**Kick-off: hull cleaning cart for divers**

Diving contractors clean ships afloat with hand-held brushes, and the diver tires long before the hull is done. They need a hydraulic brush cart that clings to the plating by its brushes' suction, drives itself and is steered by one diver. We expect to sell ten a year.

**Given**
- Power pack on the surface: 40 L/min constant, relief valve at 140 bar. The umbilical leaves 110 bar between the lines at work, and ends in G 3/8 with 60° cones.
- Brushes: 300 mm across, 2 kg, each lifting 20 N in sea water. Four M8 bolts on a 75 mm circle and a 26 mm spigot. The mounting face runs 83 mm off the plating.

**Targets**
- Clean 650 mm in one pass, with no missed strip.
- Each brush: 13 N m at 700 rpm.
- Each brush stays flat on plating that leans 12° to the cart.
- Travel adjustable from 0 to 0.45 m/s; steering 50° each way. It keeps its heading when the diver lets go.
- Loads: 200 N toward the hull at every brush mounting; 400 N of push when a brush meets a weld seam; 200 N from the diver's two hands.
- One hand movement stops everything.
- Sea water and grit, 15 m deep.
- At most 35 kg dry without brushes; within 20 N of neutral with them.
- With brushes off and steering straight, it fits a case of 800 x 650 x 450 mm inside.
- One lifting point for a 10 mm shackle pin, good for 1 kN; it also takes the umbilical's strain.

**Cost and shop**
Works cost should stay under 12,000 euros. We are a small stainless fabrication shop with one welder and one machinist. There is no money for moulds, dies or patterns, only for simple jigs.

The designer's answer:

## Sharing 40 litres a minute

The oil flow is the tightest limit. Three brushes and the travel must live on 40 L/min, and the brushes' reactions must not wrench the handle from the diver.

| Question | Chosen | Alternative | Why it loses |
|---|---|---|---|
| Brush layout | three in a triangle | two side by side | 2 x 300 = 600 mm at most; 650 is asked |
| Oil to the brushes | side pair in series, nose beside them | all three in parallel | equal motors leave one brush's reaction, 28 N m at 100 bar, to the diver |
| Travel motor | upright in the steering column, with bevel gears | lying between the wheels | a 117 mm body and 34 mm of shaft don't fit 117 mm between the hubs |
| Body | folded sheet shell, filled with foam | moulded hull | a mould spread over ten carts a year breaks the cost aim |

The side brushes stand 468 mm apart, so the swath is 468 + 300 = 768 mm. The nose brush covers the gap and overlaps each side brush's track by 66 mm.

All three brush motors are 20 cm³ orbital motors. The side pair takes 17 L/min and about 53 bar each, the nose motor 21 L/min and 100 bar. At 87% efficiency:

- Side: 20 cm³ x 53 bar / 2π x 0.87 = 14.7 N m, at about 800 rpm.
- Nose: 20 cm³ x 100 bar / 2π x 0.87 = 27.7 N m, at about 1,000 rpm.

The side brushes turn against the nose brush, which leaves 2 x 14.7 − 27.7 = 1.7 N m. One side motor is the reverse-rotation version, which suits the short hose runs.

## Letting the brushes follow the plating

Each side motor stands still on a bracket, so its hoses do too. Below it a spindle ends in a gimbal: a bronze block between two crossed forks, free to 15° both ways. A single joint of this kind varies the brush speed by about 3.5% at 15° of tilt (cos 15° = 0.966).

With 400 N at a free gimbal, 72 mm below the motor's face, the spindle's steady bush takes 400 x 101 / 55 = 730 N. With the gimbal on its stop and the load taken at the hub's face, the bush takes 950 N, or 2.4 MPa.

The nose brush sits right on its motor's shaft, and the whole head tilts 15° fore and aft. Disc springs damp it. It has no sideways tilt: the wheels lie on the same centreline and share its roll, so only the bristles make up for a sideways lean, and they don't keep the brush flat at 12°. Before release the nose needs a joint that tilts both ways, like the side heads'. Such a head puts the motor's face 185 mm off the plating instead of 132. That lifts the motor 53 mm, up between the umbilical's two lines and toward the stop lever, so the nose's bracket, hose runs and loads have to be worked out afresh.

## Driving and steering through one column

Wheels of 160 mm turn 400 N into 400 x 0.08 = 32 N m. A 32 cm³ motor with 95 bar left for it gives 42 N m. A compensated cartridge meters 0 to 2 L/min: 2 / 0.032 = 62 rpm, or 0.52 m/s.

The mitre gears are bought, module 2.5 with 18 teeth. At the motor's 57 N m peak, the pinion's cross pin sees 57 / 0.0085 = 6.7 kN and shears at 20. The pinion shaft's keyway sees 325 MPa, so that shaft is 42CrMo4; 316 yields at 230.

The column turns in two acetal bushes, 121 mm apart between centres. A push of 400 N at the hull, 182 mm below the lower one, puts 600 N on the upper bush and 1,000 N on the lower. A dog screw in a slot stops the steering at 60°. A sprung phenolic pad gives a drag of about 4 N m, against the 1.7 N m left over from the brushes.

## A shell that floats

The deck is 1.52 mm sheet with five folded flanges. The shell is 107.5 mm deep in front and 59.5 behind, where the column's sleeve and brake hang below the floor. Stiffeners stand behind the side brackets and nose cheeks. With 400 N on a side hub I estimate 170 MPa in the frame, still to be tested.

Foam fills the shell and two more blocks lie under its floors: 15.8 L in all, lifting 15.8 x (1.025 − 0.045) = 15.5 kg. It has to be the 45 kg/m³ grade; a 130 kg/m³ board would leave the cart 22 N heavy with its brushes.

## What one welder and one machinist can make

| Pieces | Material | Process | What that asks of them |
|---|---|---|---|
| Deck, floors, ribs, cheeks, brackets, handle strap | 316 stainless | laser, brake | flat blanks, straight bends |
| Column, housings, spindles, hubs, axle, caps | 316 stainless | turned, milled, drilled | critical seats on weldments are cut after welding |
| Spindle shanks, seal sleeves | 316 stainless | turned, ground, hard-chromed | plain lands with a lead-in |
| Pinion shaft | 42CrMo4 | turned, slotted | run-out for the keyway |
| Steady bushes, gimbal blocks and pins | phosphor bronze | turned or milled | stock bar sizes |
| Steering and pivot bushes | acetal | turned | flanges trapped in use |
| Gaskets; brake pad | phenolic laminate | laser; turned and milled | simple outlines |
| Floats | foam | routed | each slides in through a side window, or is bonded below |
| Valve block | aluminium 6061-T6 | milled, drilled, anodised | straight drillings, plugged |

Motors, gears, wheels, bearings, seals, valves and fittings are bought.

## Keeping sea out and hoses slack

Bearing housings and gear case are full of grease, behind 10 bar seals; the sea gives 1.5 bar. Fresh grease, pumped in after a dive, lifts the lips and flushes out grit. It has to be caught on deck, and a grade chosen that does least harm where some still reaches the sea. A zinc anode on the frame is there for the iron motors and steel valves; the wheel motor, the valves and the aluminium valve block, which its stainless fittings can corrode, reach it only through the hoses' wire braid, so their protection is to be tested.

Seven hoses serve the motors. The steering hoses lie in slack S-bends at R44, where that hose allows R40. The larger side hoses lie still at R54 and R70, against R45. A ball valve joins the two lines ahead of every motor and is the diver's stop.

## Building it and getting back in

1. Weld the frame, drill the pivots in line, bore the sleeve and passivate.
2. Slide in and bond the floats; press in the bushes.
3. Weld the axle tube to the column's foot and bore it, then cut the pinion carrier's seat from those bores. Set the gears with shims.
4. Push the column up through the sleeve, fit stop and brake, and screw on the handle, which keeps the column in.
5. Add the side heads, the nose head, the lower floats, the lines and the hoses. Grease, flush and proof-test.

For service, the handle, hoses, stop screw and brake come off and the column drops out with its drive. Three radial screws then free the motor.

## Check against the brief

| Target | Verdict |
|---|---|
| 650 mm swath | met, 768 |
| 13 N m at 700 rpm | met on paper: 14.7 at 800, 27.7 at 1,000; the split of oil follows the brushes' drag, to be tested |
| 12° lean | side brushes met, 15° any way; nose met fore and aft, missed sideways |
| 0 to 0.45 m/s | 0.52 before the motor's leakage, which may use up the margin under load; to be tested |
| 50° steering | met, 60 |
| Keeps its heading | to be tested: 4 N m of drag against 1.7 |
| 200 N at the mountings | to be tested, with the frame |
| 400 N push | drive torque met, 42 N m against 32; grip missed, on clean plating as on slime; frame to be tested |
| 200 N from the hands | handle met, about 70 MPa in its legs when pushed sideways; frame to be tested |
| One-movement stop | missed from the grips: the quarter-turn lever lies 0.6 m away; to be tested under flow |
| 15 m | side heads and gear case met by seal rating (10 bar against 1.5), foam met (700 kPa against 150); the nose motor's shaft has only the motor's own seals, whose rating against the sea has to be asked of its maker; wear by grit to be tested |
| 35 kg dry | met: budget 26, the detailed pieces add up to about 28; to be weighed |
| Within 20 N of neutral | about 10 N heavy; to be tested |
| Case 800 x 650 x 450 | met: 699 x 568 x 404; with brush heads tilted, 725 long and 583 wide |
| Lifting point, 1 kN | eye met, 15 MPa; its weld and the thin nose plate to be tested |
| 12,000 euros | not costed, so quotes and shop hours have to be added up before release; sheet without tooling, brush motors of one size, one bush for three places, and bought gears and wheels serve it |

The trade-offs I accept:

- Without brushes the cart is 70 N heavy in sea water, and on land it rests on its nose flange.
- Both wheels are keyed to one axle, so they scrub in turns and add to the steering effort.
- The brake pad wears, and its screw needs resetting.

I don't accept the stop lever's place: its end lies about 0.6 m ahead of the grips, so the diver must let go and reach out over a turning brush. Before release the stop has to work from the grips. A cord from the lever to a grip would be tugged by up to 110 mm as the diver steers, and one to the handle's middle would pull along the shut lever, on its dead centre. The pull's route, and the force that the valve asks for under flow, have to be worked out.

Nor do I accept the wheels' grip. The nose pivot lies 569 mm ahead of the axle, 314 mm ahead of the side hubs and 188 mm off the plating. With 200 N at each side hub and a 400 N push, moments about it leave the wheels at most 400 x (314 + 188) / 569 = 353 N. That asks for a friction of 1.1, which wet rubber doesn't give on clean plating, and on slime it slips sooner. Before release the axle needs a pull of its own toward the hull, such as magnets give on steel plating. A push met at a side gimbal, 113 mm off the plating, leaves the wheels only 400 x (314 + 113) / 569 = 300 N, and the nose's new joint would lie as low. If wet rubber grips with a friction of 0.5, the axle's own pull has to be 400 / 0.5 − 300 = 500 N; slime asks for more. The friction has to be tried on both, and the magnets sized for their gap over paint and weld seams, for the heavier steering and for the 10 N that the trim has left.

The model doesn't have these three changes yet: its nose head still tilts only fore and aft, its stop lever still lies out of reach of the grips, and its axle has nothing to pull it toward the hull.

design.py (build123d, millimetres) builds the pieces and their assembly, and ends with product, the parts list, where each made piece names the folder of its shop programs. Its other words: bodies: what moves as one, the first standing still; joins: how the copies of a body hold; joints: a tree, each at 0 in the pose drawn; holds_by: the pair that keeps a setting, or hand, or load; stops: copies that meet at the end of a range; couples: gears, screws, belts and cables; rolls: how it runs on the floor; cables: drawn only; order: each copy with the way it comes from, and how far; show: about six seconds of the product at work; along: threaded on before the wire is fixed; in_place: wound, tied or threaded where it sits; yearly: how many are made in a year; spec: the ratings, loads, sizes and flows of such a product; drives: what moves each axis; tools: tool points with their payload. Part 1 of 4:

FILE: design.py
"""Three-brush hydraulic hull cleaning cart, without its brushes.

Sizes are given in the cart's own frame: x from tail to nose, y to the left, z up from the plane that the wheels run on.
A turned piece is a list of corners (diameter, z) or (diameter, z, chamfer), from its lower end up.
"""

import math

from build123d import *


# Sheet and plate
FLOOR_T, REAR_FLOOR_T, DECK_T, STIFFENER_T, BACK_T, STRAP_T, PLATE_T = 0.91, 1.21, 1.52, 1.9, 3.04, 3.42, 4.76
WELD_GAP = 0.15

# Axes
COLUMN_X, SIDE_Y, NOSE_X = -255, 234, 314
WHEEL_D, WHEEL_Y = 160, 82
AXLE_Z = WHEEL_D / 2
BRUSH_Z, GIMBAL_Z, NOSE_PIVOT_Z = 83, 113, 188
TILT, LOCK = 15, 60  # travel of the brushes and of the steering, each way
STEER = 3.5

# Frame
DECK_Z, FRONT_DEPTH, REAR_DEPTH = 286, 107.5, 59.5
TAIL_X, PROW_X, FLANK_Y = -254, 251, 184
TAIL_HALF, FLANK_HALF, WAIST_HALF, PROW_HALF = 107, 56, 68, 68
DECK_BEND = 2
DECK_ROUND = DECK_BEND + DECK_T
FRONT_FLOOR_Z, REAR_FLOOR_Z = DECK_Z - FRONT_DEPTH, DECK_Z - REAR_DEPTH
INSIDE_Y = FLANK_Y - DECK_T - WELD_GAP
RIB_HOLE_D, RIB_HOLE_PITCH, RIB_HOLES, STIFFENER_W = 38, 56, 6, 12
KEEL_HOLE_D, KEEL_HOLE_PITCH, KEEL_HOLES = 64, 74, 4
FLOOR_HOLE_D, FLOOR_HOLE_PITCH, FLOOR_HOLE_X, FLOOR_HOLE_Y, REAR_HOLE_X = 64, 76, -12, 46, -100  # covered by the floats
FLOAT_T, REAR_FLOAT_T, FLOAT_END_X, FLOAT_Y, FLOAT_SETBACK = 52, 56, 226, 3, 1.5
BELLY_T, REAR_BELLY_T, BELLY_LAND = 43, FRONT_DEPTH - REAR_DEPTH, 2  # floats under the floors
BELLY_HALF = [(-152, 44), (-10, 168), (70, 168), (244, 60)]
REAR_BELLY_HALF = [(-196, 118), (-FLANK_HALF - 2, 170)]

# Orbital motors: spigot 31.5, three M6 on 45, shaft 16 with a DIN 6885 key, G 3/8 end ports
MOTOR_D, MOTOR_HOUSING_L, MOTOR_PLATE_T, MOTOR_END_L = 60, 66, 4, 33.5
BRUSH_GEAR_SET, WHEEL_GEAR_SET = 8.5, 13.5  # 20 and 32 cm3
BRUSH_MOTOR_L, WHEEL_MOTOR_L = (MOTOR_HOUSING_L + MOTOR_PLATE_T + gear_set + MOTOR_END_L for gear_set in (BRUSH_GEAR_SET, WHEEL_GEAR_SET))
COVER_SCREW_R, COVER_SCREW_ANGLES, COVER_SCREW_SINK, COVER_THREAD = 22, (0, 143, -143), 8.5, 17
SPIGOT_D, SPIGOT_L, MOTOR_PCD, MOTOR_HOLE_D, MOTOR_HOLE_START = 31.5, 5, 45, 6.4, 60
SHAFT_D, SHAFT_L, SHAFT_SHOULDER = 16, 28, 6
PORT_X, PORT_Y, PLUG_X = 3, 16.5, -14
KEY_W, KEY_L, KEY_SEAT, KEY_RISE, KEY_FROM_END = 5, 16, 3, 2.3, 11
G38, G14, G18, G_PITCH, G18_PITCH, G_LENGTH = 16.66, 13.16, 9.73, 1.337, 0.907, 10
FIT, PRESS = 0.03, 0.01  # clearance of a slip fit, interference of a bearing seat

# Bearings and seals (bore, outside, width)
NKIB5903, B6004, SEAL, SCREW_SEAL = (17, 30, 18), (20, 42, 12), (25, 35, 6), (6.7, 10, 1)
NKIB_INNER_L, SNAP_RING_T, SNAP_RING_W, SNAP_GROOVE_D, SNAP_GROOVE_W = 20, 1.2, 2.2, 31.2, 1.3
CORD, GLAND_W, GLAND_DEPTH = 1.5, 2, 1.2  # O-rings are squeezed 20%
SPIGOT_GLAND_Z, SPIGOT_GLAND_ROOT = -3.4, SPIGOT_D + 2 * GLAND_DEPTH
CHROME, LEAD_IN_L, LEAD_IN_STEP, SEAL_LIP_D = 0.025, 1.5, 0.8, 30  # each seal runs on a ground land under hard chrome, behind a 15 degree lead-in
LAND_D = SEAL[0] - 2 * CHROME
STEADY_BORE, STEADY_L, STEADY_PRESS, GREASE_GROOVE_W, GREASE_GROOVE_DEPTH = 25.12, 16, 0.05, 3, 1
NIPPLE_THREAD, PLUG_D, PLUG_L = 5.5, 8, 8

# Side heads
SHELF_Z, BRACKET_HALF, BRACKET_TOP_Z, SHELF_REACH, BACK_X = 184, 43, 249, 35, -34
GASKET_T, GASKET_D = 1, 70
SIDE_MOTOR_Z = SHELF_Z + GASKET_T
SHELF_HALF = BRACKET_HALF - PLATE_T
BRACKET_SCREWS = [(x, z) for z in (197, 233) for x in (-28, 28)]
STAND_OFF_D, STAND_OFF_HOLE_D, STIFFENER_X = 16, 12, 37
STAND_OFF_L = SIDE_Y + BACK_X - FLANK_Y
HOUSING_L, HOUSING_TOP = 36, -GASKET_T - PLATE_T
HOUSING_END = HOUSING_TOP - HOUSING_L
HOUSING_COLLAR_D, HOUSING_COLLAR_TOP, HOUSING_SEAT = 37, -0.3, HOUSING_END + SEAL[2] + 1.5
HOUSING_NIPPLE_Z, HOUSING_NIPPLE_ANGLE = -13.5, 120
HOUSING_HOLE_D, HOUSING_HOLE_PCD, HOUSING_HOLE_ANGLES = 9, 47, (0, 30, 90, 150, 210, 240, 270, 330)  # lightening holes between screws and nipple
SOCKET_DEPTH, SOCKET_DRILL, SOCKET_RELIEF_D, SOCKET_RELIEF_W = 29, 15.5, 21, 4
SPINDLE_SCREW_SEAT, SPINDLE_SINK_D, SPINDLE_RELIEF_D, SPINDLE_RELIEF_W = 41, 11, 24.4, 2

# Gimbals: a block between the spindle's yoke and the hub's
BLOCK, BLOCK_CHAMFER, FORK_GAP = 24, 0.5, 24.3
YOKE_D, YOKE_W, YOKE_T, YOKE_ABOVE, YOKE_BELOW = 40, 35, 19, 22, 8.5
LUG_SPAN, LUG_W, LUG_ABOVE, PAD_D, PAD_T, PILOT_DEPTH = 38, 23, 9, 45, 2, 4
GIMBAL_PIN_D, GIMBAL_SCREW_D, GIMBAL_THREAD = 12, 8, 11
GIMBAL_DROP, GIMBAL_RISE = SIDE_MOTOR_Z - SHAFT_SHOULDER - GIMBAL_Z, GIMBAL_Z - BRUSH_Z
SHANK_L = GIMBAL_DROP - YOKE_ABOVE
CROTCH = BLOCK / 2 * math.cos(math.radians(TILT)) + (BLOCK / 2 - BLOCK_CHAMFER) * math.sin(math.radians(TILT))  # the block lands here at full tilt

# Brush hubs
FLANGE_D, FLANGE_T, FLANGE_PCD, FLANGE_HOLES, FLANGE_HOLE_D = 100, 5, 75, 4, 8.4
HUB_D, HUB_L, HUB_NECK_D, HUB_NECK_L, HUB_RECESS_D = 35, 43, 28, 9, 26
HUB_RECESS = HUB_L - SHAFT_L - 0.5
SET_SCREW_Z = HUB_L - SHAFT_L + KEY_FROM_END
WASHER_D, WASHER_T, END_THREAD, END_DRILL = 22, 4.5, 14, 17  # end washer and its M6 hole

# Nose head
NOSE_MOTOR_Z = BRUSH_Z + HUB_L + SHAFT_SHOULDER
CRADLE_HALF, CRADLE_Y, CRADLE_TOP = 32, 30.6, 14
CHEEK_FRONT, CHEEK_BELOW, CHEEK_KNEE, CHEEK_TOP, CHEEK_SHOULDER = 31, 16, 15, 41, -17
PIVOT_D, PIVOT_BUSH_D, PIVOT_FLANGE_T, PIVOT_GRIP, PIVOT_BOLT_L = 16, 19, 1.5, 10, 20  # sleeve and bush
PIVOT_BOSS_D, PIVOT_BOSS_L, PIVOT_SPIGOT_D = 26, 10.2, 16
PIVOT_Y = CRADLE_Y + PIVOT_BOSS_L
CHEEK_Y = PIVOT_Y + PIVOT_FLANGE_T
PIVOT_SPRING_H = 1.85  # 930 N a side: 7 N m of friction, which the bristles overcome; standing on the bare flange takes 4.9
PIVOT_L = PIVOT_FLANGE_T + PLATE_T + PIVOT_SPRING_H
TAB_RISE, TAB_L, FORK_ROOT, FORK_TIP, FORK_PRONG = 8, 21, 40, 52, 8  # tilt stop
TAB_Z = NOSE_PIVOT_Z + TAB_RISE - PLATE_T / 2
EYE_D, EYE_RIM = 12, 7
ANODE, ANODE_X = (16, 50, 14), 12  # under the stop tab

# Column, with heights from the axle
SLEEVE_D, SLEEVE_BORE, SLEEVE_SEAT_D, SLEEVE_RELIEF_D, SLEEVE_L = 88.9, 82.8, 83.4, 84, 133
BUSH_L, BUSH_FLANGE_T, JOURNAL_D, JOURNAL_L, END_FLOAT = 12, 2.5, 78, 15, 0.8
TEE_D, TEE_BORE, TEE_HALF = 57, 50, 49
CONE_Z, COLLAR_D, COLLAR_Z, COLLAR_T = 77, 88, 93.5, 4
BAND_D, MOTOR_WELL_D, TUBE_D, TUBE_BORE, TUBE_Z, TUBE_SPIGOT = 72, 63, 70, 66, 143, 4
SLEEVE_Z = COLLAR_Z + BUSH_FLANGE_T
STRAP_Z = SLEEVE_Z + SLEEVE_L + BUSH_FLANGE_T + END_FLOAT
TUBE_L = STRAP_Z - TUBE_Z
WHEEL_MOTOR_Z = STRAP_Z - 6 - WHEEL_MOTOR_L
STOP_Z, STOP_SLOT_W, STOP_SCREW_L, STOP_DOG_D, STOP_DOG_L, STOP_TIP_R = 114, 10, 20, 7, 5, 32  # steering stop
STOP_BOSS_D, STOP_BOSS_L, STOP_BOSS_R, STOP_HOLE_D = 19.8, 10.2, 41.8, 20
STOP_END = LOCK - math.degrees(math.asin((STOP_SLOT_W - STOP_DOG_D) / BAND_D))
STOP_FACE = MOTOR_WELL_D / 2 * math.cos(math.radians(STOP_END))
DRAIN_D, DRAIN_Z, DRAIN_ANGLE = 5, 111.5, -30
NECK_NIPPLE_Z, NECK_NIPPLE_ANGLE = 62, 45

# Steering drag: the brushes' reactions cancel to about 2 N m. 360 N on the pad give 4 N m when wet, or 16 N at each grip
BRAKE_Z, BRAKE_ANGLE, BRAKE_PAD_D, BRAKE_PAD_L, BRAKE_PAD_LIP = 131, 60, 14.3, 10, 0.8
BRAKE_BOSS_D, BRAKE_BOSS_L, BRAKE_BOSS_R, BRAKE_HOLE_D = 21.8, 40, 39.5, 22
BRAKE_BORE, BRAKE_SCREW_D, BRAKE_PITCH, BRAKE_SCREW_L, BRAKE_THREAD = 14.5, 16, 1.5, 12, 17
BRAKE_SPRING_D, BRAKE_WIRE, BRAKE_COILS, BRAKE_FREE_L, BRAKE_SPRING_L = 14, 2.8, 5, 26.2, 21.5  # 77 N/mm, set with its screw flush; it bears being screwed solid

# Wheel drive
MODULE, TEETH, FACE_W, BACKLASH, GEAR_FRONT, GEAR_BACK, GEAR_HUB_D = 2.5, 18, 10, 0.2, 17, 36, 34
PINION_SHIM_T, GEAR_SHIM_T = 3, 2
CARRIER_D, CARRIER_FLANGE_L, CARRIER_BODY_D, CARRIER_LIP_T = 62, 22, 34.5, 2
CARRIER_LAND_D, CARRIER_LAND_Z, CARRIER_LEAD_IN, HEAD_ROOM = 61, -11, 30, 7.5  # the O-ring seals below a step, so that it passes the screw holes untouched
CARRIER_SEAT = WHEEL_MOTOR_Z - GEAR_BACK - PINION_SHIM_T
CARRIER_SCREW_Z, CARRIER_SCREW_SINK, CARRIER_THREAD, CARRIER_DRILL = -7.5, 0.5, 10, 11.5
CARRIER_GROOVE_Z, CARRIER_GROOVE_W, CARRIER_GROOVE_D = -19, 2.7, 57.8
PINION_TOP, PINION_BUSH_Z = -7, -21.5
PINION_SHAFT_L = WHEEL_MOTOR_Z + PINION_TOP - GEAR_FRONT - 0.5
GEAR_PIN_D, GEAR_PIN_L, GEAR_PIN_Z = 5, 32, 30.5  # the motor's peak puts 6.7 kN on a pin that shears at 20; the gears keep a full rim under their teeth
PINION_PIN_Z = GEAR_PIN_Z - WHEEL_MOTOR_Z - PINION_TOP
AXLE_D, AXLE_MIDDLE_D, AXLE_SEAT_END, AXLE_RIGHT_END, AXLE_LEFT_END = 20, 23.8, 104.5, 123, 128
AXLE_KEY_W, AXLE_KEY_SEAT, AXLE_KEY_RISE, WHEEL_KEY_L = 6, 3.5, 2.8, 32
AXLE_BEARING_Y = GEAR_BACK + GEAR_SHIM_T
CAP_START, CAP_END, CAP_THREAD_D, CAP_THREAD_PITCH, CAP_THREAD_START = 32, 57.5, 52, 1.5, 39
CAP_GROOVE_Z, CAP_GROOVE_W, CAP_GROOVE_D, CAP_RELIEF_W, CAP_PIN_PCD = 33.5, 2, 47.6, 3, 48
WHEEL_HUB_L, TYRE_W, RIM_D, WHEEL_WASHER_T = 47, 41, 112, 5
WHEEL_SEAT_Y = WHEEL_Y - WHEEL_HUB_L / 2
SEAL_SLEEVE_L = WHEEL_SEAT_Y - AXLE_BEARING_Y - B6004[2]

# Handle
HANDLE_L, GRIP_D, HANDLE_D, HANDLE_BORE, GRIP_FROM, HANDLE_CAP_T = 385, 26.9, 25.9, 22.9, 63, 2.5
HANDLE_X, HANDLE_RISE = 7, 78
CAP_SHANK_D, CAP_RIBS, CAP_RIB_PITCH, CAP_RIB_T = 19, 3, 3.5, 1.2
STRAP_HALF, STRAP_REAR, STRAP_FRONT, STRAP_KNEE, STRAP_TIP, STRAP_BEND = 46, -10, 26, 58, 9, 4
STRAP_HOLE_D, STRAP_NOTCH_R, STRAP_BASE_REAR = 26.5, 7, -13.5
STRAP_SCREW_ANGLES, STRAP_SCREW_L, STRAP_EAR_R = (45, 115, -115, -45), 12, 6.5  # the handle comes off so that column and motor can be drawn
STRAP_SCREW_R, STRAP_SCREW_HOLE_D, STRAP_THREAD, STRAP_DRILL = (JOURNAL_D + MOTOR_WELL_D) / 4, 5.3, 10, 12

# Pressure and return lines
LINE_Y, LINE_Z = 57, 305
BYPASS_X, CLAMP_X, SIDE_TEE_X, KNOB_X, END_TEE_X = 237, 187, 133, 88, 47
TEE_MOUTH, LINE_BORE, PIPE_D, BRANCH_RISE, END_TEE_LEAN, END_TAIL_RISE, NOSE_TAIL_SWING = 13, 9, 14, 23, 10, 10, 10
CLAMP_W, CLAMP_L, CLAMP_H, CLAMP_PITCH, CLAMP_PLATE_T, CLAMP_SEAT = 42, 30, 16, 26, 3, 9
STUD_L, PORT_DEPTH = 12, 13
STUD_MOUTH, STUD_NUT_T, STUD_RING_T = 17, 4.5, 1.5  # ISO 1179-3 adjustable studs
LARGE_TAIL = dict(thread=G38, nut=22, tube=10, drop=44, bend=18, reach=27, ferrule=19, length=33, hose=15)
SMALL_TAIL = dict(thread=G14, nut=19, tube=8, drop=30, bend=12, reach=22, ferrule=17.5, length=31, hose=13.5)
SHORT_TAIL = {**SMALL_TAIL, "drop": 22, "bend": 10}  # on the nose motor it passes under the umbilical's ferrules, up to 27 across, at any tilt
LARGE_ADAPTER = dict(stud=G38, stud_l=STUD_L, flats=22, outlet=G38, bore=LINE_BORE, height=16)
SMALL_ADAPTER = {**LARGE_ADAPTER, "outlet": G14, "bore": 6, "height": 11}
LONG_ADAPTER = {**SMALL_ADAPTER, "height": 24}
NOSE_LINE_ADAPTER = dict(stud=G14, stud_l=10, flats=19, outlet=G14, bore=6, height=10)
WHEEL_LINE_ADAPTER = dict(stud=G18, stud_l=7.5, flats=14, outlet=G14, bore=4, height=10)
UMBILICAL_L, SIDE_TAIL_RISE, BLOCK_TAIL_RISE = 27, 5, 5

# Valve block, about the knob's axis and the line's
# The knob valve's body and the tee behind it are one block, so that the knob meters the wheels alone
VALVE_FRONT, VALVE_REAR, VALVE_HALF, VALVE_TOP, VALVE_BOTTOM, VALVE_CHAMFER = SIDE_TEE_X - KNOB_X - STUD_MOUTH, -52, 15, 17, -18, 2
NECK_X, NECK_R, NECK_DEPTH = -26, 5, 3.5
OUTLET_X, NOSE_OUTLET_Z, WHEEL_OUTLET_Z = END_TEE_X - KNOB_X, -3, 7
INLET_PORT, NOSE_PORT, WHEEL_PORT = (G38, 15.081, 14.1, 16.2), (G14, 11.8, 12.1, 14.2), (G18, 8.8, 9, 10.5)  # ISO 1179-1: thread, core, tapped and drilled depth
CAVITY_D, CAVITY_PITCH, CAVITY_THREAD, CAVITY_CORE, CAVITY_STEP = 19.05, 25.4 / 16, 11, 17.5, 18.2  # cartridge cavity SAE 08-2, 3/4-16 UNF
CAVITY_RECESS_D, CAVITY_RECESS, CAVITY_BORE, CAVITY_BORE_L, CAVITY_DRILL, CAVITY_DEPTH = 20.6, 2.5, 12.7, 29, 12.5, 30.5
CAVITY_MOUTH_D, CAVITY_LEAD_IN = 14, 30
MAIN_D, MAIN_Y, MAIN_Z, MAIN_END = 7, 2.5, 2, -38.5  # from the inlet, round the cartridge, to the nose motor's outlet
METERED_D, METERED_Y, METERED_Z, LINK_D, LINK_Y = 5, -4, -11.5, 3, -6  # from under the cartridge, and up to the wheel motor's outlet
REAR_PLUG, LINK_PLUG = (6, 6.5), (4, 4)  # expanders that close the two drillings: diameter, length
NEEDLE_LIFT, SEAT_D, SEAT_Z, NEEDLE_TIP_D = 3, 2.5, -2, 2.15  # 1.3 mm2 at full lift pass 2 L/min at the compensator's 7 bar
CARTRIDGE_L, CARTRIDGE_THREAD, STEM_D, STEM_TOP, KNOB_TOP, KNOB_D = 27.5, 9, 19, 42, 62, 26

ON_END, HANGING = (Align.CENTER, Align.CENTER, Align.MIN), (Align.CENTER, Align.CENTER, Align.MAX)
ACROSS_X, ACROSS_Y = (0, 90, 0), (90, 0, 0)


# ---------------------------------------------------------------- sketches

def contour(outside, inside=None):
    """The closed half section of a turned piece as (radius, z), its chamfers worked in."""
    inside = inside or [(0, outside[0][1]), (0, outside[-1][1])]
    corners = [*outside, *reversed(inside)]
    spots = [Vector(c[0] / 2, c[1]) for c in corners]
    points = []
    for k, (corner, spot) in enumerate(zip(corners, spots)):
        if len(corner) == 3:
            points += [spot + (spots[n % len(spots)] - spot).normalized() * corner[2] for n in (k - 1, k + 1)]
        else:
            points.append(spot)
    return [(p.X, p.Y) for p in points]


def outline(points, plane=Plane.XY, corner=0):
    with BuildSketch(plane) as sketch:
        with BuildLine():
            Polyline(*points, close=True)
        make_face()
        if corner:
            fillet(sketch.vertices(), corner)
    return sketch.sketch


def half_section(outside, inside=None, plane=Plane.XZ):
    return outline(contour(outside, inside), plane)


def groove(root_d, z, width):
    return half_section([(root_d + 10, z), (root_d + 10, z + width)], [(root_d, z), (root_d, z + width)])


def both_sides(half):
    """An outline that is symmetric about x, from its +y half."""
    return [*half, *((x, -y) for x, y in reversed(half))]


def hexagon(across_flats, z=0, plane=Plane.XY, turn=0):
    with BuildSketch(plane.offset(z)) as sketch:
        RegularPolygon(across_flats / 2, 6, major_radius=False, rotation=turn)
    return sketch.sketch


def key_seat(radius, z, length=KEY_L, width=KEY_W, depth=KEY_SEAT):
    """The floor of a DIN 6885 keyseat on the +x side of a shaft."""
    with BuildSketch(Plane.YZ.offset(radius - depth)) as sketch:
        with Locations((0, z)):
            SlotOverall(length, width, rotation=90)
    return sketch.sketch


def keyway(bore, z, width=KEY_W, rise=KEY_RISE):
    """The section of a DIN 6885 keyway on the +x side of a bore."""
    return outline(both_sides([(0, width / 2), (bore / 2 + rise, width / 2)]), Plane.XY.offset(z))


def bend_section(plane, radius, thickness, height):
    """A flange and its bend: it leaves the sheet's outer face at the plane's origin along x, and turns toward y."""
    outer = radius + thickness
    with BuildSketch(plane) as sketch:
        with Locations((0, outer)):
            Circle(outer)
            Circle(radius, mode=Mode.SUBTRACT)
        Rectangle(outer, outer, align=Align.MIN, mode=Mode.INTERSECT)
        if height > outer:
            with Locations((radius, outer)):
                Rectangle(thickness, height - outer, align=Align.MIN)
    return sketch.sketch


def radial(radius, z, angle):
    """A place on a cylinder, looking out along its z."""
    return Rot(0, 0, angle) * Pos(radius, 0, z) * Rot(0, 90, 0)


def drill_point(d):
    return d / 2 / math.tan(math.radians(59))


def blind_hole(d, core, depth, drilled, z, inward):
    """A reamed or tapped hole on the axis, with the drilled end below it."""
    steps = [(d, 0), (d, depth), (core, depth), (core, drilled), (0, drilled + drill_point(core)), (0, 0)]
    return outline([(size / 2, z + inward * deep) for size, deep in steps], Plane.XZ)


def motor_screws():
    return PolarLocations(MOTOR_PCD / 2, 3, MOTOR_HOLE_START)


def motor_opening():
    """Room for the housing's collar, with open slots for the motor screws of either side."""
    with BuildSketch() as sketch:
        Circle(HOUSING_COLLAR_D / 2 + 0.2)
        with PolarLocations(MOTOR_PCD / 2 - 3, 6):
            SlotCenterToCenter(6, 6.8)
    return sketch.sketch


def beside(length, width, z):
    """What a mill takes away round a rectangle."""
    with BuildSketch(Plane.XY.offset(z)) as sketch:
        Circle(length + width)
        Rectangle(length, width, mode=Mode.SUBTRACT)
    return sketch.sketch


def turned_by(point, degrees):
    spot = Vector(*point).rotate(Axis.Z, degrees)
    return spot.X, spot.Y


# ---------------------------------------------------------------- frame

DECK_HALF = [(TAIL_X + DECK_ROUND, TAIL_HALF), (-WAIST_HALF, FLANK_Y - DECK_ROUND), (WAIST_HALF, FLANK_Y - DECK_ROUND), (PROW_X - DECK_ROUND, PROW_HALF)]
SLEEVE_NOTCH_R = SLEEVE_D / 2 + WELD_GAP


def deck_face():
    with BuildSketch() as sketch:
        add(outline(both_sides(DECK_HALF)))
        with Locations((COLUMN_X, 0)):
            Circle(SLEEVE_NOTCH_R, mode=Mode.SUBTRACT)
            Rectangle(16, 2 * SLEEVE_NOTCH_R, mode=Mode.SUBTRACT)
    return sketch.sketch


def make_deck():
    """The deck, its top at z = 0, with nose, side and tail plates folded down."""
    tail_width = TAIL_HALF - SLEEVE_NOTCH_R
    flanges = [((PROW_X - DECK_ROUND, 0), (1, 0), 2 * PROW_HALF, FRONT_DEPTH)]
    for side in (1, -1):
        flanges.append(((0, side * (FLANK_Y - DECK_ROUND)), (0, side), 2 * FLANK_HALF, FRONT_DEPTH))
        flanges.append(((TAIL_X + DECK_ROUND, side * (TAIL_HALF - tail_width / 2)), (-1, 0), tail_width, REAR_DEPTH))
    with BuildPart() as deck:
        extrude(deck_face(), -DECK_T, dir=(0, 0, 1))
        for middle, (dx, dy), width, depth in flanges:
            across = Plane(middle, x_dir=(dx, dy, 0), z_dir=(-dy, dx, 0))
            extrude(bend_section(across, DECK_BEND, DECK_T, depth), width / 2, both=True)
        with BuildSketch(Plane.XZ):
            with Locations(*((x, z - DECK_Z) for x, z in BRACKET_SCREWS)):
                Circle(STAND_OFF_HOLE_D / 2)
        extrude(amount=FLANK_Y, both=True, mode=Mode.SUBTRACT)
    return deck.part


def floor_holes(x, rows):
    """Rows of lightening holes, from x forward; rows gives the number on each side of the keel."""
    return Locations(*both_sides([(x + row * FLOOR_HOLE_PITCH, FLOOR_HOLE_Y + k * FLOOR_HOLE_PITCH) for row, count in enumerate(rows) for k in range(count)]))


def make_front_floor():
    half = [(FLOOR_T - FLANK_HALF, INSIDE_Y), (WAIST_HALF - 4, INSIDE_Y), (PROW_X - DECK_T - WELD_GAP, PROW_HALF)]
    with BuildPart() as floor:
        extrude(outline(both_sides(half)), FLOOR_T, dir=(0, 0, 1))
        with floor_holes(FLOOR_HOLE_X, (2, 2, 1)):
            Hole(FLOOR_HOLE_D / 2)
    return floor.part


TONGUE_X, TONGUE_Y = -STIFFENER_X - STIFFENER_T / 2 - WELD_GAP, INSIDE_Y - STIFFENER_W


def make_rear_floor():
    """Its two tongues pass through the cross rib, and are welded along the side plates and to their stiffeners."""
    half = [(TAIL_X + DECK_T + WELD_GAP, TAIL_HALF), (4 - WAIST_HALF, INSIDE_Y), (TONGUE_X, INSIDE_Y), (TONGUE_X, TONGUE_Y), (-FLANK_HALF, TONGUE_Y)]
    with BuildPart() as floor:
        extrude(outline(both_sides(half)), REAR_FLOOR_T, dir=(0, 0, 1))
        with Locations((COLUMN_X, 0)):
            Hole(SLEEVE_NOTCH_R)
        with floor_holes(REAR_HOLE_X, (2,)):
            Hole(FLOOR_HOLE_D / 2)
    return floor.part


def make_cross_rib():
    """Ties the side plates together and closes the step between the floors; its holes let the bays flood and drain."""
    height, relief = FRONT_DEPTH - DECK_T, DECK_BEND + 0.5
    half = [(0, INSIDE_Y), (height - relief, INSIDE_Y), (height, INSIDE_Y - relief)]
    with BuildPart() as rib:
        extrude(outline(both_sides(half)), FLOOR_T, dir=(0, 0, 1))
        with Locations((height - REAR_FLOAT_T / 2, 0), ((FRONT_DEPTH - REAR_DEPTH) / 2, 0)):
            with GridLocations(0, RIB_HOLE_PITCH, 1, RIB_HOLES):
                Hole(RIB_HOLE_D / 2)
        with Locations(*both_sides([(FRONT_DEPTH - REAR_DEPTH + REAR_FLOOR_T / 2, INSIDE_Y)])):
            Box(REAR_FLOOR_T + 2 * WELD_GAP, 2 * (STIFFENER_W + WELD_GAP), FLOOR_T, align=ON_END, mode=Mode.SUBTRACT)  # slots for the rear floor's tongues
    return rib.part


SPINE_L = -FLANK_HALF - COLUMN_X - SLEEVE_NOTCH_R


def make_spine_rib():
    """Carries the wheel load from the sleeve to the cross rib."""
    with BuildPart() as rib:
        Box(SPINE_L, REAR_DEPTH - DECK_T - REAR_FLOOR_T, REAR_FLOOR_T, align=Align.MIN)
    return rib.part


KEEL_X = FLOOR_T - FLANK_HALF


def make_keel_rib():
    """Carries the spine on to the nose plate, and takes the shear that the open windows can't."""
    length, height, relief = PROW_X - DECK_T - KEEL_X, FRONT_DEPTH - DECK_T - FLOOR_T, DECK_BEND + 0.5
    with BuildPart() as rib:
        extrude(outline([(0, 0), (length, 0), (length, height - relief), (length - relief, height), (0, height)]), FLOOR_T, dir=(0, 0, 1))
        with Locations((length / 2, height / 2)):
            with GridLocations(KEEL_HOLE_PITCH, 0, KEEL_HOLES, 1):
                Hole(KEEL_HOLE_D / 2)
    return rib.part


def make_stiffener():
    """Stands behind a bracket or cheek, and leads its moment into deck and floor."""
    height, relief = FRONT_DEPTH - DECK_T - FLOOR_T, DECK_BEND + 0.5
    with BuildPart() as rib:
        extrude(outline([(0, 0), (height - relief, 0), (height, relief), (height, STIFFENER_W), (0, STIFFENER_W)]), STIFFENER_T, dir=(0, 0, 1))
    return rib.part


def deck_edge(x):
    """The point that the foam reaches at x, along the deck's slanting edge."""
    (x0, y0), (x1, y1) = DECK_HALF[:2] if x < 0 else DECK_HALF[2:]
    return x, min(y0 + (y1 - y0) * (x - x0) / (x1 - x0), FLANK_Y) - FLOAT_SETBACK


# The floats are extruded polystyrene of 45 kg/m3 and 700 kPa, cut so that each slides in through a side window
def make_rear_float():
    back, front = TAIL_X + DECK_ROUND + 0.5, -FLANK_HALF - 2
    with BuildPart() as block:
        extrude(outline([(back, FLOAT_Y), (front, FLOAT_Y), deck_edge(front), deck_edge(back)]), REAR_FLOAT_T / 2, both=True)
        with Locations((COLUMN_X, 0)):
            Hole(SLEEVE_D / 2 + 4)
    return block.part


def make_middle_float():
    back, reach = KEEL_X + 3, INSIDE_Y - STIFFENER_W - 2.5
    with BuildPart() as block:
        extrude(outline([(back, FLOAT_Y), (FLANK_HALF, FLOAT_Y), (FLANK_HALF, reach), (back, reach)]), FLOAT_T / 2, both=True)
    return block.part


def make_front_float():
    back = FLANK_HALF + 0.5
    with BuildPart() as block:
        extrude(outline([(back, FLOAT_Y), (FLOAT_END_X, FLOAT_Y), deck_edge(FLOAT_END_X), deck_edge(back)]), FLOAT_T / 2, both=True)
    return block.part


def run_on(half, by):
    """An outline drawn on past its front end, so that no slope starts there."""
    (x0, y0), (x1, y1) = half[-2:]
    return both_sides([*half[:-1], (x1 + by, y1 + by * (y1 - y0) / (x1 - x0))])


BELLY_SLOPES, REAR_BELLY_SLOPES = both_sides(BELLY_HALF), run_on(REAR_BELLY_HALF, REAR_BELLY_T)


def make_belly(half, slopes, thickness):
    """Bonded under a floor by its face at z = 0; its sides slope at 45 degrees, and ride over what stands on the hull."""
    with BuildPart() as block:
        extrude(outline(slopes), thickness, dir=(0, 0, 1))
        for corner, after in zip(slopes, [*slopes[1:], slopes[0]]):
            inward = (Vector(after) - Vector(corner)).normalized().rotate(Axis.Z, -90)
            split(bisect_by=Plane((*corner, BELLY_LAND), z_dir=inward - Vector(0, 0, 1)))
        extrude(outline(both_sides([(half[0][0], 2 * FLANK_Y), (half[-1][0], 2 * FLANK_Y)])), thickness, dir=(0, 0, 1), mode=Mode.INTERSECT)
    return block.part


def make_belly_float():
    return make_belly(BELLY_HALF, BELLY_SLOPES, BELLY_T)


def make_rear_belly_float():
    return make_belly(REAR_BELLY_HALF, REAR_BELLY_SLOPES, REAR_BELLY_T)


# ---------------------------------------------------------------- side heads

STAND_OFF = ([(STAND_OFF_HOLE_D - 0.2, -DECK_T, 0.3), (STAND_OFF_HOLE_D - 0.2, 0), (STAND_OFF_D, 0), (STAND_OFF_D, STAND_OFF_L, 0.4)], [(8, -DECK_T), (8, STAND_OFF_L)])


def make_stand_off():
    """Set into the side plate by its spigot, welded, and then tapped M8."""
    return make_turned(STAND_OFF)


def make_side_shelf():
    half = [(BACK_X + BACK_T, SHELF_HALF), (SHELF_REACH, SHELF_HALF)]
    with BuildPart() as shelf:
        extrude(outline(both_sides(half)), PLATE_T, dir=(0, 0, 1))
        extrude(motor_opening(), PLATE_T, mode=Mode.SUBTRACT)
    return shelf.part


def make_side_back():
    with BuildPart() as back:
        Box(2 * SHELF_HALF, BRACKET_TOP_Z - SHELF_Z + PLATE_T, BACK_T, align=(Align.CENTER, Align.MIN, Align.MIN))
        with Locations(*((x, z - SHELF_Z + PLATE_T) for x, z in BRACKET_SCREWS)):
            Hole(9 / 2)
    return back.part


def make_side_cheek():
    top = BRACKET_TOP_Z - SHELF_Z + PLATE_T
    with BuildPart() as cheek:
        extrude(outline([(BACK_X, 0), (SHELF_REACH, 0), (SHELF_REACH, PLATE_T + 1), (BACK_X + 5, top), (BACK_X, top)], corner=1), PLATE_T, dir=(0, 0, 1))
    return cheek.part


def make_motor_gasket():
    """A hard shim that beds the motor's face, so that no brine stands under it."""
    with BuildPart() as gasket:
        Cylinder(GASKET_D / 2, GASKET_T, align=ON_END)
        split(bisect_by=Plane.YZ.offset(-MOTOR_D / 2 + 1))
        extrude(motor_opening(), GASKET_T, mode=Mode.SUBTRACT)
    return gasket.part


def flanged_bush(bore, seat, length, flange_d, flange_t, press=0.06):
    """A bush that stands on its flange's inner face. The flange is trapped in use, and is faced to suit the weldment."""
    return ([(flange_d, -flange_t), (flange_d, 0), (seat + press, 0), (seat + press, length, 0.4)], [(bore, -flange_t, 0.3), (bore, length, 0.3)])


PIVOT_BUSH = flanged_bush(PIVOT_D + 0.12, PIVOT_BUSH_D, PLATE_T - 0.5, PIVOT_BOSS_D, PIVOT_FLANGE_T, press=0.08)
STEERING_BUSH = flanged_bush(JOURNAL_D + 0.5, SLEEVE_SEAT_D, BUSH_L, COLLAR_D + 0.5, BUSH_FLANGE_T, press=0.1)


def make_turned(corners):
    with BuildPart() as piece:
        revolve(half_section(*corners), Axis.Z)
    return piece.part


def spacer(bore, outside, length):
    return [(outside, 0, 0.3), (outside, length, 0.3)], [(bore, 0, 0.3), (bore, length, 0.3)]


def spigot_gland():
    """The groove of the O-ring that seals a motor's spigot."""
    return half_section([(SPIGOT_GLAND_ROOT, SPIGOT_GLAND_Z), (SPIGOT_GLAND_ROOT, SPIGOT_GLAND_Z + GLAND_W)])


BEARING_HOUSING = (
    [(MOTOR_D, HOUSING_END, 1), (MOTOR_D, HOUSING_TOP, 0.5), (HOUSING_COLLAR_D, HOUSING_TOP), (HOUSING_COLLAR_D, HOUSING_COLLAR_TOP, 0.4)],
    [(SEAL[1], HOUSING_END, 0.4), (SEAL[1], HOUSING_END + SEAL[2]), (SEAL_LIP_D, HOUSING_END + SEAL[2]), (SEAL_LIP_D, HOUSING_SEAT), (SPIGOT_D, HOUSING_SEAT), (SPIGOT_D, HOUSING_COLLAR_TOP, 0.4)])
HOUSING_NIPPLE = radial(MOTOR_D / 2, HOUSING_NIPPLE_Z, HOUSING_NIPPLE_ANGLE)
HOUSING_HOLES = [turned_by((HOUSING_HOLE_PCD / 2, 0), angle) for angle in HOUSING_HOLE_ANGLES]


def make_bearing_housing():
    """Hangs under the shelf, with the motor's face at z = 0. One bore takes the motor's spigot and the bush, so the two are in line."""
    with BuildPart() as housing:
        revolve(half_section(*BEARING_HOUSING), Axis.Z)
        revolve(spigot_gland(), Axis.Z, mode=Mode.SUBTRACT)
        with motor_screws():
            Hole(MOTOR_HOLE_D / 2)
        with Locations(*HOUSING_HOLES):
            Hole(HOUSING_HOLE_D / 2)
        with Locations(HOUSING_NIPPLE):
            CounterBoreHole(5 / 2, 6 / 2, NIPPLE_THREAD + 2, MOTOR_D / 2)
    return housing.part


STEADY_BUSH = spacer(STEADY_BORE, SPIGOT_D + STEADY_PRESS, STEADY_L)


def make_steady_bush():
    """Carries a shaft 55 from the motor's own journal: 400 N at a gimbal put 730 N, or 1.8 MPa, on it. Grease passes along its groove."""
    with BuildPart() as bush:
        revolve(half_section(*STEADY_BUSH), Axis.Z)
        extrude(keyway(STEADY_BORE, 0, GREASE_GROOVE_W, GREASE_GROOVE_DEPTH), STEADY_L, dir=(0, 0, 1), mode=Mode.SUBTRACT)
    return bush.part


def make_coupling_shaft(corners):
    """A shaft with a keyed socket for the motor above."""
    with BuildPart() as shaft:
        revolve(half_section(*corners), Axis.Z)
        revolve(blind_hole(SHAFT_D, SOCKET_DRILL, SOCKET_DEPTH, SOCKET_DEPTH + 1, 0, -1), Axis.Z, mode=Mode.SUBTRACT)
        chamfer(shaft.edges().group_by(Axis.Z)[-1].sort_by(SortBy.RADIUS)[0], 0.5)
        with Locations((0, 0, -SOCKET_DEPTH)):
            Cylinder(SOCKET_RELIEF_D / 2, SOCKET_RELIEF_W, align=ON_END, mode=Mode.SUBTRACT)  # run-out for the keyway
        extrude(keyway(SHAFT_D, 0), SOCKET_DEPTH, dir=(0, 0, -1), mode=Mode.SUBTRACT)
    return shaft.part


SPINDLE_L, YOKE_L = GIMBAL_DROP + YOKE_BELOW, YOKE_ABOVE + YOKE_BELOW + SPINDLE_RELIEF_W / 2
SPINDLE = ([(YOKE_D, -SPINDLE_L, 1), (YOKE_D, -SHANK_L, 1), (LAND_D, -SHANK_L), (LAND_D, -LEAD_IN_L), (LAND_D - LEAD_IN_STEP, 0)],)


def make_spindle():
    """The gimbal's upper yoke. A screw draws it against the motor shaft's shoulder, and the motor's thrust bearing (800 N) takes the suction."""
    with BuildPart() as spindle:
        add(make_coupling_shaft(SPINDLE))
        revolve(groove(SPINDLE_RELIEF_D, -SHANK_L, SPINDLE_RELIEF_W), Axis.Z, mode=Mode.SUBTRACT)
        extrude(beside(YOKE_W, YOKE_T, -SPINDLE_L), YOKE_L, mode=Mode.SUBTRACT)
        with Locations((0, 0, CROTCH - GIMBAL_DROP)):
            Box(FORK_GAP, YOKE_D, YOKE_L, align=HANGING, mode=Mode.SUBTRACT)
        with Locations(Pos(0, 0, -SPINDLE_L) * Rot(180, 0, 0)):
            CounterBoreHole(MOTOR_HOLE_D / 2, SPINDLE_SINK_D / 2, SPINDLE_L - SPINDLE_SCREW_SEAT)
        with Locations((0, 0, -GIMBAL_DROP)):
            Cylinder(GIMBAL_SCREW_D / 2, YOKE_D, rotation=ACROSS_X, mode=Mode.SUBTRACT)
    return spindle.part


GIMBAL_SCREW_BORE = GIMBAL_SCREW_D + FIT


def make_gimbal_block():
    """Rocks on the shoulder screw, and holds the pin that the hub rocks on."""
    with BuildPart() as block:
        Box(BLOCK, BLOCK, BLOCK)
        chamfer(block.edges().filter_by(Axis.Z, reverse=True), BLOCK_CHAMFER)
        Cylinder(GIMBAL_SCREW_BORE / 2, 2 * BLOCK, rotation=ACROSS_X, mode=Mode.SUBTRACT)
        Cylinder(GIMBAL_PIN_D / 2, 2 * BLOCK, rotation=ACROSS_Y, mode=Mode.SUBTRACT)
    return block.part


GIMBAL_PIN = ([(GIMBAL_PIN_D - 0.05, -LUG_SPAN / 2, 0.8), (GIMBAL_PIN_D - 0.05, LUG_SPAN / 2, 0.8)],)
PIN_HOLE_D = GIMBAL_SCREW_D + 0.2


def make_gimbal_pin():
    """The shoulder screw passes through it, and keeps it in."""
    with BuildPart() as pin:
        revolve(half_section(*GIMBAL_PIN), Axis.Z)
        Cylinder(PIN_HOLE_D / 2, 2 * GIMBAL_PIN_D, rotation=ACROSS_X, mode=Mode.SUBTRACT)
    return pin.part


LUG_TOP = GIMBAL_RISE + LUG_ABOVE
GIMBAL_HUB = (
    [(FLANGE_D, 0, 0.5), (FLANGE_D, FLANGE_T, 1), (PAD_D, FLANGE_T), (PAD_D, LUG_TOP, 3)],
    [(HUB_RECESS_D, 0, 0.5), (HUB_RECESS_D, PILOT_DEPTH), (0, PILOT_DEPTH), (0, LUG_TOP)])


def make_gimbal_hub():
    """The gimbal's lower yoke, with the same flange and pilot for a brush as the nose hub."""
    with BuildPart() as hub:
        revolve(half_section(*GIMBAL_HUB), Axis.Z)
        extrude(beside(LUG_W, LUG_SPAN, FLANGE_T + PAD_T), LUG_TOP, mode=Mode.SUBTRACT)
        with Locations((0, 0, GIMBAL_RISE - CROTCH)):
            Box(PAD_D, FORK_GAP, LUG_TOP, align=ON_END, mode=Mode.SUBTRACT)
        with Locations((0, 0, GIMBAL_RISE)):
            Cylinder(GIMBAL_PIN_D / 2, PAD_D, rotation=ACROSS_Y, mode=Mode.SUBTRACT)
        with PolarLocations(FLANGE_PCD / 2, FLANGE_HOLES):
            Hole(FLANGE_HOLE_D / 2)
    return hub.part


# ---------------------------------------------------------------- nose head

BRUSH_HUB = (
    [(FLANGE_D, 0, 0.5), (FLANGE_D, FLANGE_T, 1), (HUB_D, FLANGE_T, 3), (HUB_D, HUB_L - HUB_NECK_L, 1.5), (HUB_NECK_D, HUB_L - HUB_NECK_L), (HUB_NECK_D, HUB_L, 0.5)],
    [(HUB_RECESS_D, 0, 0.5), (HUB_RECESS_D, HUB_RECESS), (SHAFT_D, HUB_RECESS), (SHAFT_D, HUB_L, 0.4)])


def make_brush_hub():
    """Four M8 bolts pass through its flange into the brush."""
    with BuildPart() as hub:
        revolve(half_section(*BRUSH_HUB), Axis.Z)
        extrude(keyway(SHAFT_D, HUB_RECESS), HUB_L, dir=(0, 0, 1), mode=Mode.SUBTRACT)
        with PolarLocations(FLANGE_PCD / 2, FLANGE_HOLES):
            Hole(FLANGE_HOLE_D / 2)
        with BuildSketch(Plane.YZ):
            with Locations((0, SET_SCREW_Z)):
                Circle(8 / 2)
        extrude(amount=HUB_D, mode=Mode.SUBTRACT)
    return hub.part


END_SINK_D, END_WASHER_BORE = 13.44, 6.6  # for ISO 10642 M6
END_WASHER = ([(WASHER_D, -WASHER_T, 0.5), (WASHER_D, 0, 0.3)], [(END_SINK_D, -WASHER_T), (END_WASHER_BORE, (END_SINK_D - END_WASHER_BORE) / 2 - WASHER_T), (END_WASHER_BORE, 0)])


def make_end_washer():
    return make_turned(END_WASHER)


CHEEK_ROOT = PROW_X - NOSE_X
CHEEK_EDGE = [(CHEEK_ROOT, -CHEEK_BELOW), (CHEEK_FRONT, -CHEEK_BELOW), (CHEEK_FRONT, CHEEK_KNEE), (CHEEK_SHOULDER, CHEEK_TOP)]


def make_cheek(top_edge):
    """About the pivot, with x toward the nose."""
    with BuildPart() as cheek:
        with BuildSketch() as sketch:
            add(outline([*CHEEK_EDGE, *top_edge]))
            fillet(sketch.vertices().filter_by_position(Axis.X, CHEEK_ROOT + 1, CHEEK_FRONT), 3)
        extrude(amount=PLATE_T)
        Hole(PIVOT_BUSH_D / 2)
    return cheek.part


def make_nose_cheek():
    return make_cheek([(CHEEK_ROOT, CHEEK_TOP)])


EAR = EYE_D + 2 * EYE_RIM
EYE = (CHEEK_ROOT + EAR / 2, CHEEK_TOP + EAR / 2)


def make_eye_cheek():
    """The left cheek. The umbilical's strain line is shackled to its ear, and the cart is hoisted by it."""
    with BuildPart() as cheek:
        add(make_cheek([(CHEEK_ROOT + EAR, CHEEK_TOP), (CHEEK_ROOT + EAR, CHEEK_TOP + EAR), (CHEEK_ROOT, CHEEK_TOP + EAR)]))
        with Locations(EYE):
            Hole(EYE_D / 2)
    return cheek.part


def make_cradle_cheek():
    """About the pivot. Its fork straddles the stop tab."""
    foot = NOSE_MOTOR_Z - PLATE_T - NOSE_PIVOT_Z
    over, under = TAB_RISE + PLATE_T / 2, TAB_RISE - PLATE_T / 2
    upper = [(-FORK_ROOT / 2, over + FORK_PRONG), (-FORK_TIP, over + FORK_PRONG), (-FORK_TIP, over), (-FORK_ROOT, over)]
    lower = [(-FORK_ROOT, under), (-FORK_TIP, under), (-FORK_TIP, under - FORK_PRONG)]
    points = [(-CRADLE_HALF, foot), (CRADLE_HALF, foot), (CRADLE_HALF - 2, CRADLE_TOP), *(turned_by(p, -TILT) for p in upper), *(turned_by(p, TILT) for p in lower), (-CRADLE_HALF, -CHEEK_BELOW)]
    with BuildPart() as cheek:
        extrude(outline(points, corner=1.5), PLATE_T, dir=(0, 0, 1))
        Hole(PIVOT_SPIGOT_D / 2)
    return cheek.part


def make_nose_shelf():
    with BuildPart() as shelf:
        Box(2 * CRADLE_HALF, 2 * CRADLE_Y, PLATE_T, align=ON_END)
        Hole(SPIGOT_D / 2 + 0.2)
        with motor_screws():
            Hole(6.8 / 2)
    return shelf.part


def make_stop_tab():
    with BuildPart() as tab:
        Box(TAB_L, 2 * (CHEEK_Y - WELD_GAP), PLATE_T, align=(Align.MIN, Align.CENTER, Align.MIN))
        with Locations((ANODE_X, 0)):
            Hole(6 / 2)
    return tab.part


PIVOT_BOSS = ([(PIVOT_SPIGOT_D - 0.3, -PIVOT_BOSS_L, 0.5), (PIVOT_SPIGOT_D - 0.3, PLATE_T - PIVOT_BOSS_L), (PIVOT_BOSS_D, PLATE_T - PIVOT_BOSS_L), (PIVOT_BOSS_D, 0, 0.4)],
              [(10, -PIVOT_BOSS_L), (10, 0)])
PIVOT_SLEEVE = ([(24, PIVOT_L - PIVOT_GRIP, 0.4), (24, 0), (PIVOT_D - FIT, 0), (PIVOT_D - FIT, PIVOT_L, 0.3)], [(10.5, PIVOT_L - PIVOT_GRIP, 0.3), (10.5, PIVOT_L, 0.3)])


def make_pivot_boss():
    """Welded into the cradle's cheek, and tapped M10 in line with its fellow."""
    return make_turned(PIVOT_BOSS)


def make_pivot_sleeve():
    """The bolt clamps it to the boss; its length sets the disc spring."""
    return make_turned(PIVOT_SLEEVE)


def make_pivot_bush():
    return make_turned(PIVOT_BUSH)


# ---------------------------------------------------------------- column

COLUMN_SLEEVE = (
    [(SLEEVE_D, 0, 0.4), (SLEEVE_D, SLEEVE_L, 0.4)],
    [(SLEEVE_SEAT_D, 0, 0.5), (SLEEVE_SEAT_D, BUSH_L + 1), (SLEEVE_RELIEF_D, BUSH_L + 2), (SLEEVE_RELIEF_D, SLEEVE_L - BUSH_L - 2), (SLEEVE_SEAT_D, SLEEVE_L - BUSH_L - 1), (SLEEVE_SEAT_D, SLEEVE_L, 0.5)])


SLEEVE_HOLES = [(STOP_HOLE_D, STOP_Z, 0), (BRAKE_HOLE_D, BRAKE_Z, BRAKE_ANGLE), (DRAIN_D, DRAIN_Z, DRAIN_ANGLE)]


def make_column_sleeve():
    """From 3 inch schedule 10 pipe; both seats are bored after welding. It drains just above the lower bush."""
    with BuildPart() as sleeve:
        revolve(half_section(*COLUMN_SLEEVE), Axis.Z)
        for d, z, angle in SLEEVE_HOLES:
            with Locations(radial(SLEEVE_D / 2, z - SLEEVE_Z, angle)):
                Hole(d / 2, 12)
    return sleeve.part


STOP_BOSS = ([(STOP_BOSS_D, 0, 0.4), (STOP_BOSS_D, STOP_BOSS_L, 0.4)], [(10, 0), (10, STOP_BOSS_L)])


def make_stop_boss():
    """Welded into the sleeve's wall; the stop screw reaches from it into the column's slot."""
    return make_turned(STOP_BOSS)


BRAKE_BOSS = ([(BRAKE_BOSS_D, 0, 0.4), (BRAKE_BOSS_D, BRAKE_BOSS_L, 0.4)],
              [(BRAKE_BORE, 0), (BRAKE_BORE, BRAKE_BOSS_L - BRAKE_THREAD), (BRAKE_SCREW_D, BRAKE_BOSS_L - BRAKE_THREAD), (BRAKE_SCREW_D, BRAKE_BOSS_L)])

BRAKE_PAD = ([(BRAKE_PAD_D, -BRAKE_PAD_LIP), (BRAKE_PAD_D, BRAKE_PAD_L, 0.3)],)


def make_brake_boss():
    """Guides the brake's pad and spring; its screw is set from below the frame."""
    return make_turned(BRAKE_BOSS)


def make_brake_pad():
    """Its face is hollowed to the band, so that it bears all over from the first day."""
    with BuildPart() as pad:
        revolve(half_section(*BRAKE_PAD), Axis.Z)
        with Locations((0, 0, -BAND_D / 2)):
            Cylinder(BAND_D / 2, BAND_D, rotation=ACROSS_X, mode=Mode.SUBTRACT)
    return pad.part


def make_steering_bush():
    return make_turned(STEERING_BUSH)


RIM_Z = TUBE_L - JOURNAL_L
TURNING_TUBE = (
    [(TUBE_D, 0, 0.4), (TUBE_D, RIM_Z - 5), (JOURNAL_D, RIM_Z), (JOURNAL_D, TUBE_L, 0.5)],
    [(TUBE_BORE, 0, 0.4), (TUBE_BORE, RIM_Z - 3), (MOTOR_WELL_D, RIM_Z), (MOTOR_WELL_D, TUBE_L, 0.5)])
STRAP_SCREWS = [turned_by((STRAP_SCREW_R, 0), angle) for angle in STRAP_SCREW_ANGLES]


def make_turning_tube():
    """Its thick rim is the upper journal, and takes the four screws of the handle."""
    with BuildPart() as tube:
        revolve(half_section(*TURNING_TUBE), Axis.Z)
        with Locations(*((x, y, TUBE_L) for x, y in STRAP_SCREWS)):
            CounterBoreHole(4.2 / 2, 5 / 2, STRAP_THREAD, STRAP_DRILL)
    return tube.part


LEDGE_Z, LAND_TOP = WHEEL_MOTOR_Z - CARRIER_FLANGE_L, WHEEL_MOTOR_Z + CARRIER_LAND_Z - 0.5
SEAT_FOOT = LAND_TOP + (CARRIER_D - CARRIER_LAND_D) / 2 / math.tan(math.radians(CARRIER_LEAD_IN))
COLUMN_FOOT = (
    [(TEE_D, 0), (TEE_D, CONE_Z), (COLLAR_D, COLLAR_Z - COLLAR_T), (COLLAR_D, COLLAR_Z, 0.5), (JOURNAL_D, COLLAR_Z), (JOURNAL_D, COLLAR_Z + JOURNAL_L, 0.5),
     (BAND_D, COLLAR_Z + JOURNAL_L), (BAND_D, TUBE_Z - 3), (TUBE_D, TUBE_Z - 2), (TUBE_D, TUBE_Z), (TUBE_BORE - 0.1, TUBE_Z), (TUBE_BORE - 0.1, TUBE_Z + TUBE_SPIGOT, 0.4)],
    [(TEE_BORE, 0), (TEE_BORE, LEDGE_Z - HEAD_ROOM), (TEE_D - 1, LEDGE_Z - HEAD_ROOM), (TEE_D - 1, LEDGE_Z), (CARRIER_LAND_D, LEDGE_Z),
     (CARRIER_LAND_D, LAND_TOP), (CARRIER_D, SEAT_FOOT), (CARRIER_D, WHEEL_MOTOR_Z - 2),
     (MOTOR_WELL_D, WHEEL_MOTOR_Z - 1), (MOTOR_WELL_D, TUBE_Z + TUBE_SPIGOT, 0.4)])
CARRIER_HOLE_D, CARRIER_SINK_D = 5.5, 11.2 + 2 * CARRIER_SCREW_SINK  # ISO 10642 M5, below the journal's skin
CARRIER_SCREW_ANGLES = (0, 120, 240)
NECK_NIPPLE = radial(TEE_D / 2, NECK_NIPPLE_Z, NECK_NIPPLE_ANGLE)


def make_column_foot():
    """Brake band, lower journal, thrust collar and neck, mitred to the axle tube.

    The carrier's seat and ledge are cut after welding, from the finished axle bores, so the weld has no part in the gears' mesh.
    The stop screw lands in the round ends of the slot. Its floor lies under the motor's face, so the motor's well drains through it.
    """
    with BuildPart() as foot:
        revolve(half_section(*COLUMN_FOOT), Axis.Z)
        for side in (1, -1):
            split(bisect_by=Plane((0, 0, 0), z_dir=(0, side, 1)))
        with Locations(*(radial(JOURNAL_D / 2, WHEEL_MOTOR_Z + CARRIER_SCREW_Z, a) for a in CARRIER_SCREW_ANGLES)):
            CounterSinkHole(CARRIER_HOLE_D / 2, CARRIER_SINK_D / 2, 10, 90)
        with Locations((STOP_FACE, 0, STOP_Z)):
            Box(BAND_D, 2 * BAND_D, STOP_SLOT_W, align=(Align.MIN, Align.CENTER, Align.CENTER), mode=Mode.SUBTRACT)
        with Locations(*(radial(BAND_D / 2, STOP_Z, side * STOP_END) for side in (1, -1))):
            Hole(STOP_SLOT_W / 2, 8)
        with Locations(NECK_NIPPLE):
            Hole(6 / 2, 8)
    return foot.part


TUBE_RELIEF_D = CAP_THREAD_D + 0.4
TUBE_LEAD_IN = 0.8
TUBE_END = [(TEE_BORE, CAP_THREAD_START - CAP_RELIEF_W + 1, TUBE_LEAD_IN), (TUBE_RELIEF_D, CAP_THREAD_START - CAP_RELIEF_W + 1), (TUBE_RELIEF_D, CAP_THREAD_START + 1),
            (CAP_THREAD_D, CAP_THREAD_START + 1), (CAP_THREAD_D, TEE_HALF)]
AXLE_TUBE = ([(TEE_D, -TEE_HALF, 0.4), (TEE_D, TEE_HALF, 0.4)], [*((d, -z, *c) for d, z, *c in reversed(TUBE_END)), *TUBE_END])


def make_axle_tube():
    """Notched on its +x side for the column, with a drain plug opposite. Pilots, M52 x 1.5 threads and faces are cut after welding."""
    with BuildPart() as tube:
        revolve(half_section(*AXLE_TUBE), Axis.Z)
        extrude(outline([(0, 0), (TEE_D, -TEE_D), (TEE_D, TEE_D)], Plane.XZ), TEE_D, both=True, mode=Mode.SUBTRACT)
        with Locations(radial(TEE_D / 2, 0, 180)):
            Hole(PLUG_D / 2, 8)
    return tube.part


CAP_SEAT_END = AXLE_BEARING_Y + B6004[2] + 0.1
CAP_RELIEF_D = CAP_THREAD_D - 2.2
AXLE_CAP = (
    [(TEE_BORE - FIT, CAP_START, 0.5), (TEE_BORE - FIT, CAP_THREAD_START), (CAP_THREAD_D, CAP_THREAD_START + 1), (CAP_THREAD_D, TEE_HALF), (TEE_D, TEE_HALF, 0.4), (TEE_D, CAP_END, 1)],
    [(B6004[1], CAP_START, 0.5), (B6004[1], CAP_SEAT_END), (SEAL_LIP_D, CAP_SEAT_END), (SEAL_LIP_D, CAP_END - SEAL[2]), (SEAL[1], CAP_END - SEAL[2]), (SEAL[1], CAP_END, 0.4)])
CAP_PIN_D, CAP_PIN_DEPTH = 4, 4


def make_axle_cap():
    """Carries a bearing and its seal; screwed home on anti-seize paste with a pin spanner."""
    with BuildPart() as cap:
        revolve(half_section(*AXLE_CAP), Axis.Z)
        revolve(groove(CAP_GROOVE_D, CAP_GROOVE_Z, CAP_GROOVE_W), Axis.Z, mode=Mode.SUBTRACT)
        revolve(groove(CAP_RELIEF_D, TEE_HALF - CAP_RELIEF_W, CAP_RELIEF_W), Axis.Z, mode=Mode.SUBTRACT)
        with Locations((0, 0, CAP_END)):
            with PolarLocations(CAP_PIN_PCD / 2, 2):
                Hole(CAP_PIN_D / 2, CAP_PIN_DEPTH)
    return cap.part


AXLE_END = [(AXLE_D + PRESS, WHEEL_SEAT_Y - 0.5), (AXLE_D - FIT, WHEEL_SEAT_Y), (AXLE_D - FIT, AXLE_SEAT_END, 0.8), (12, AXLE_SEAT_END)]
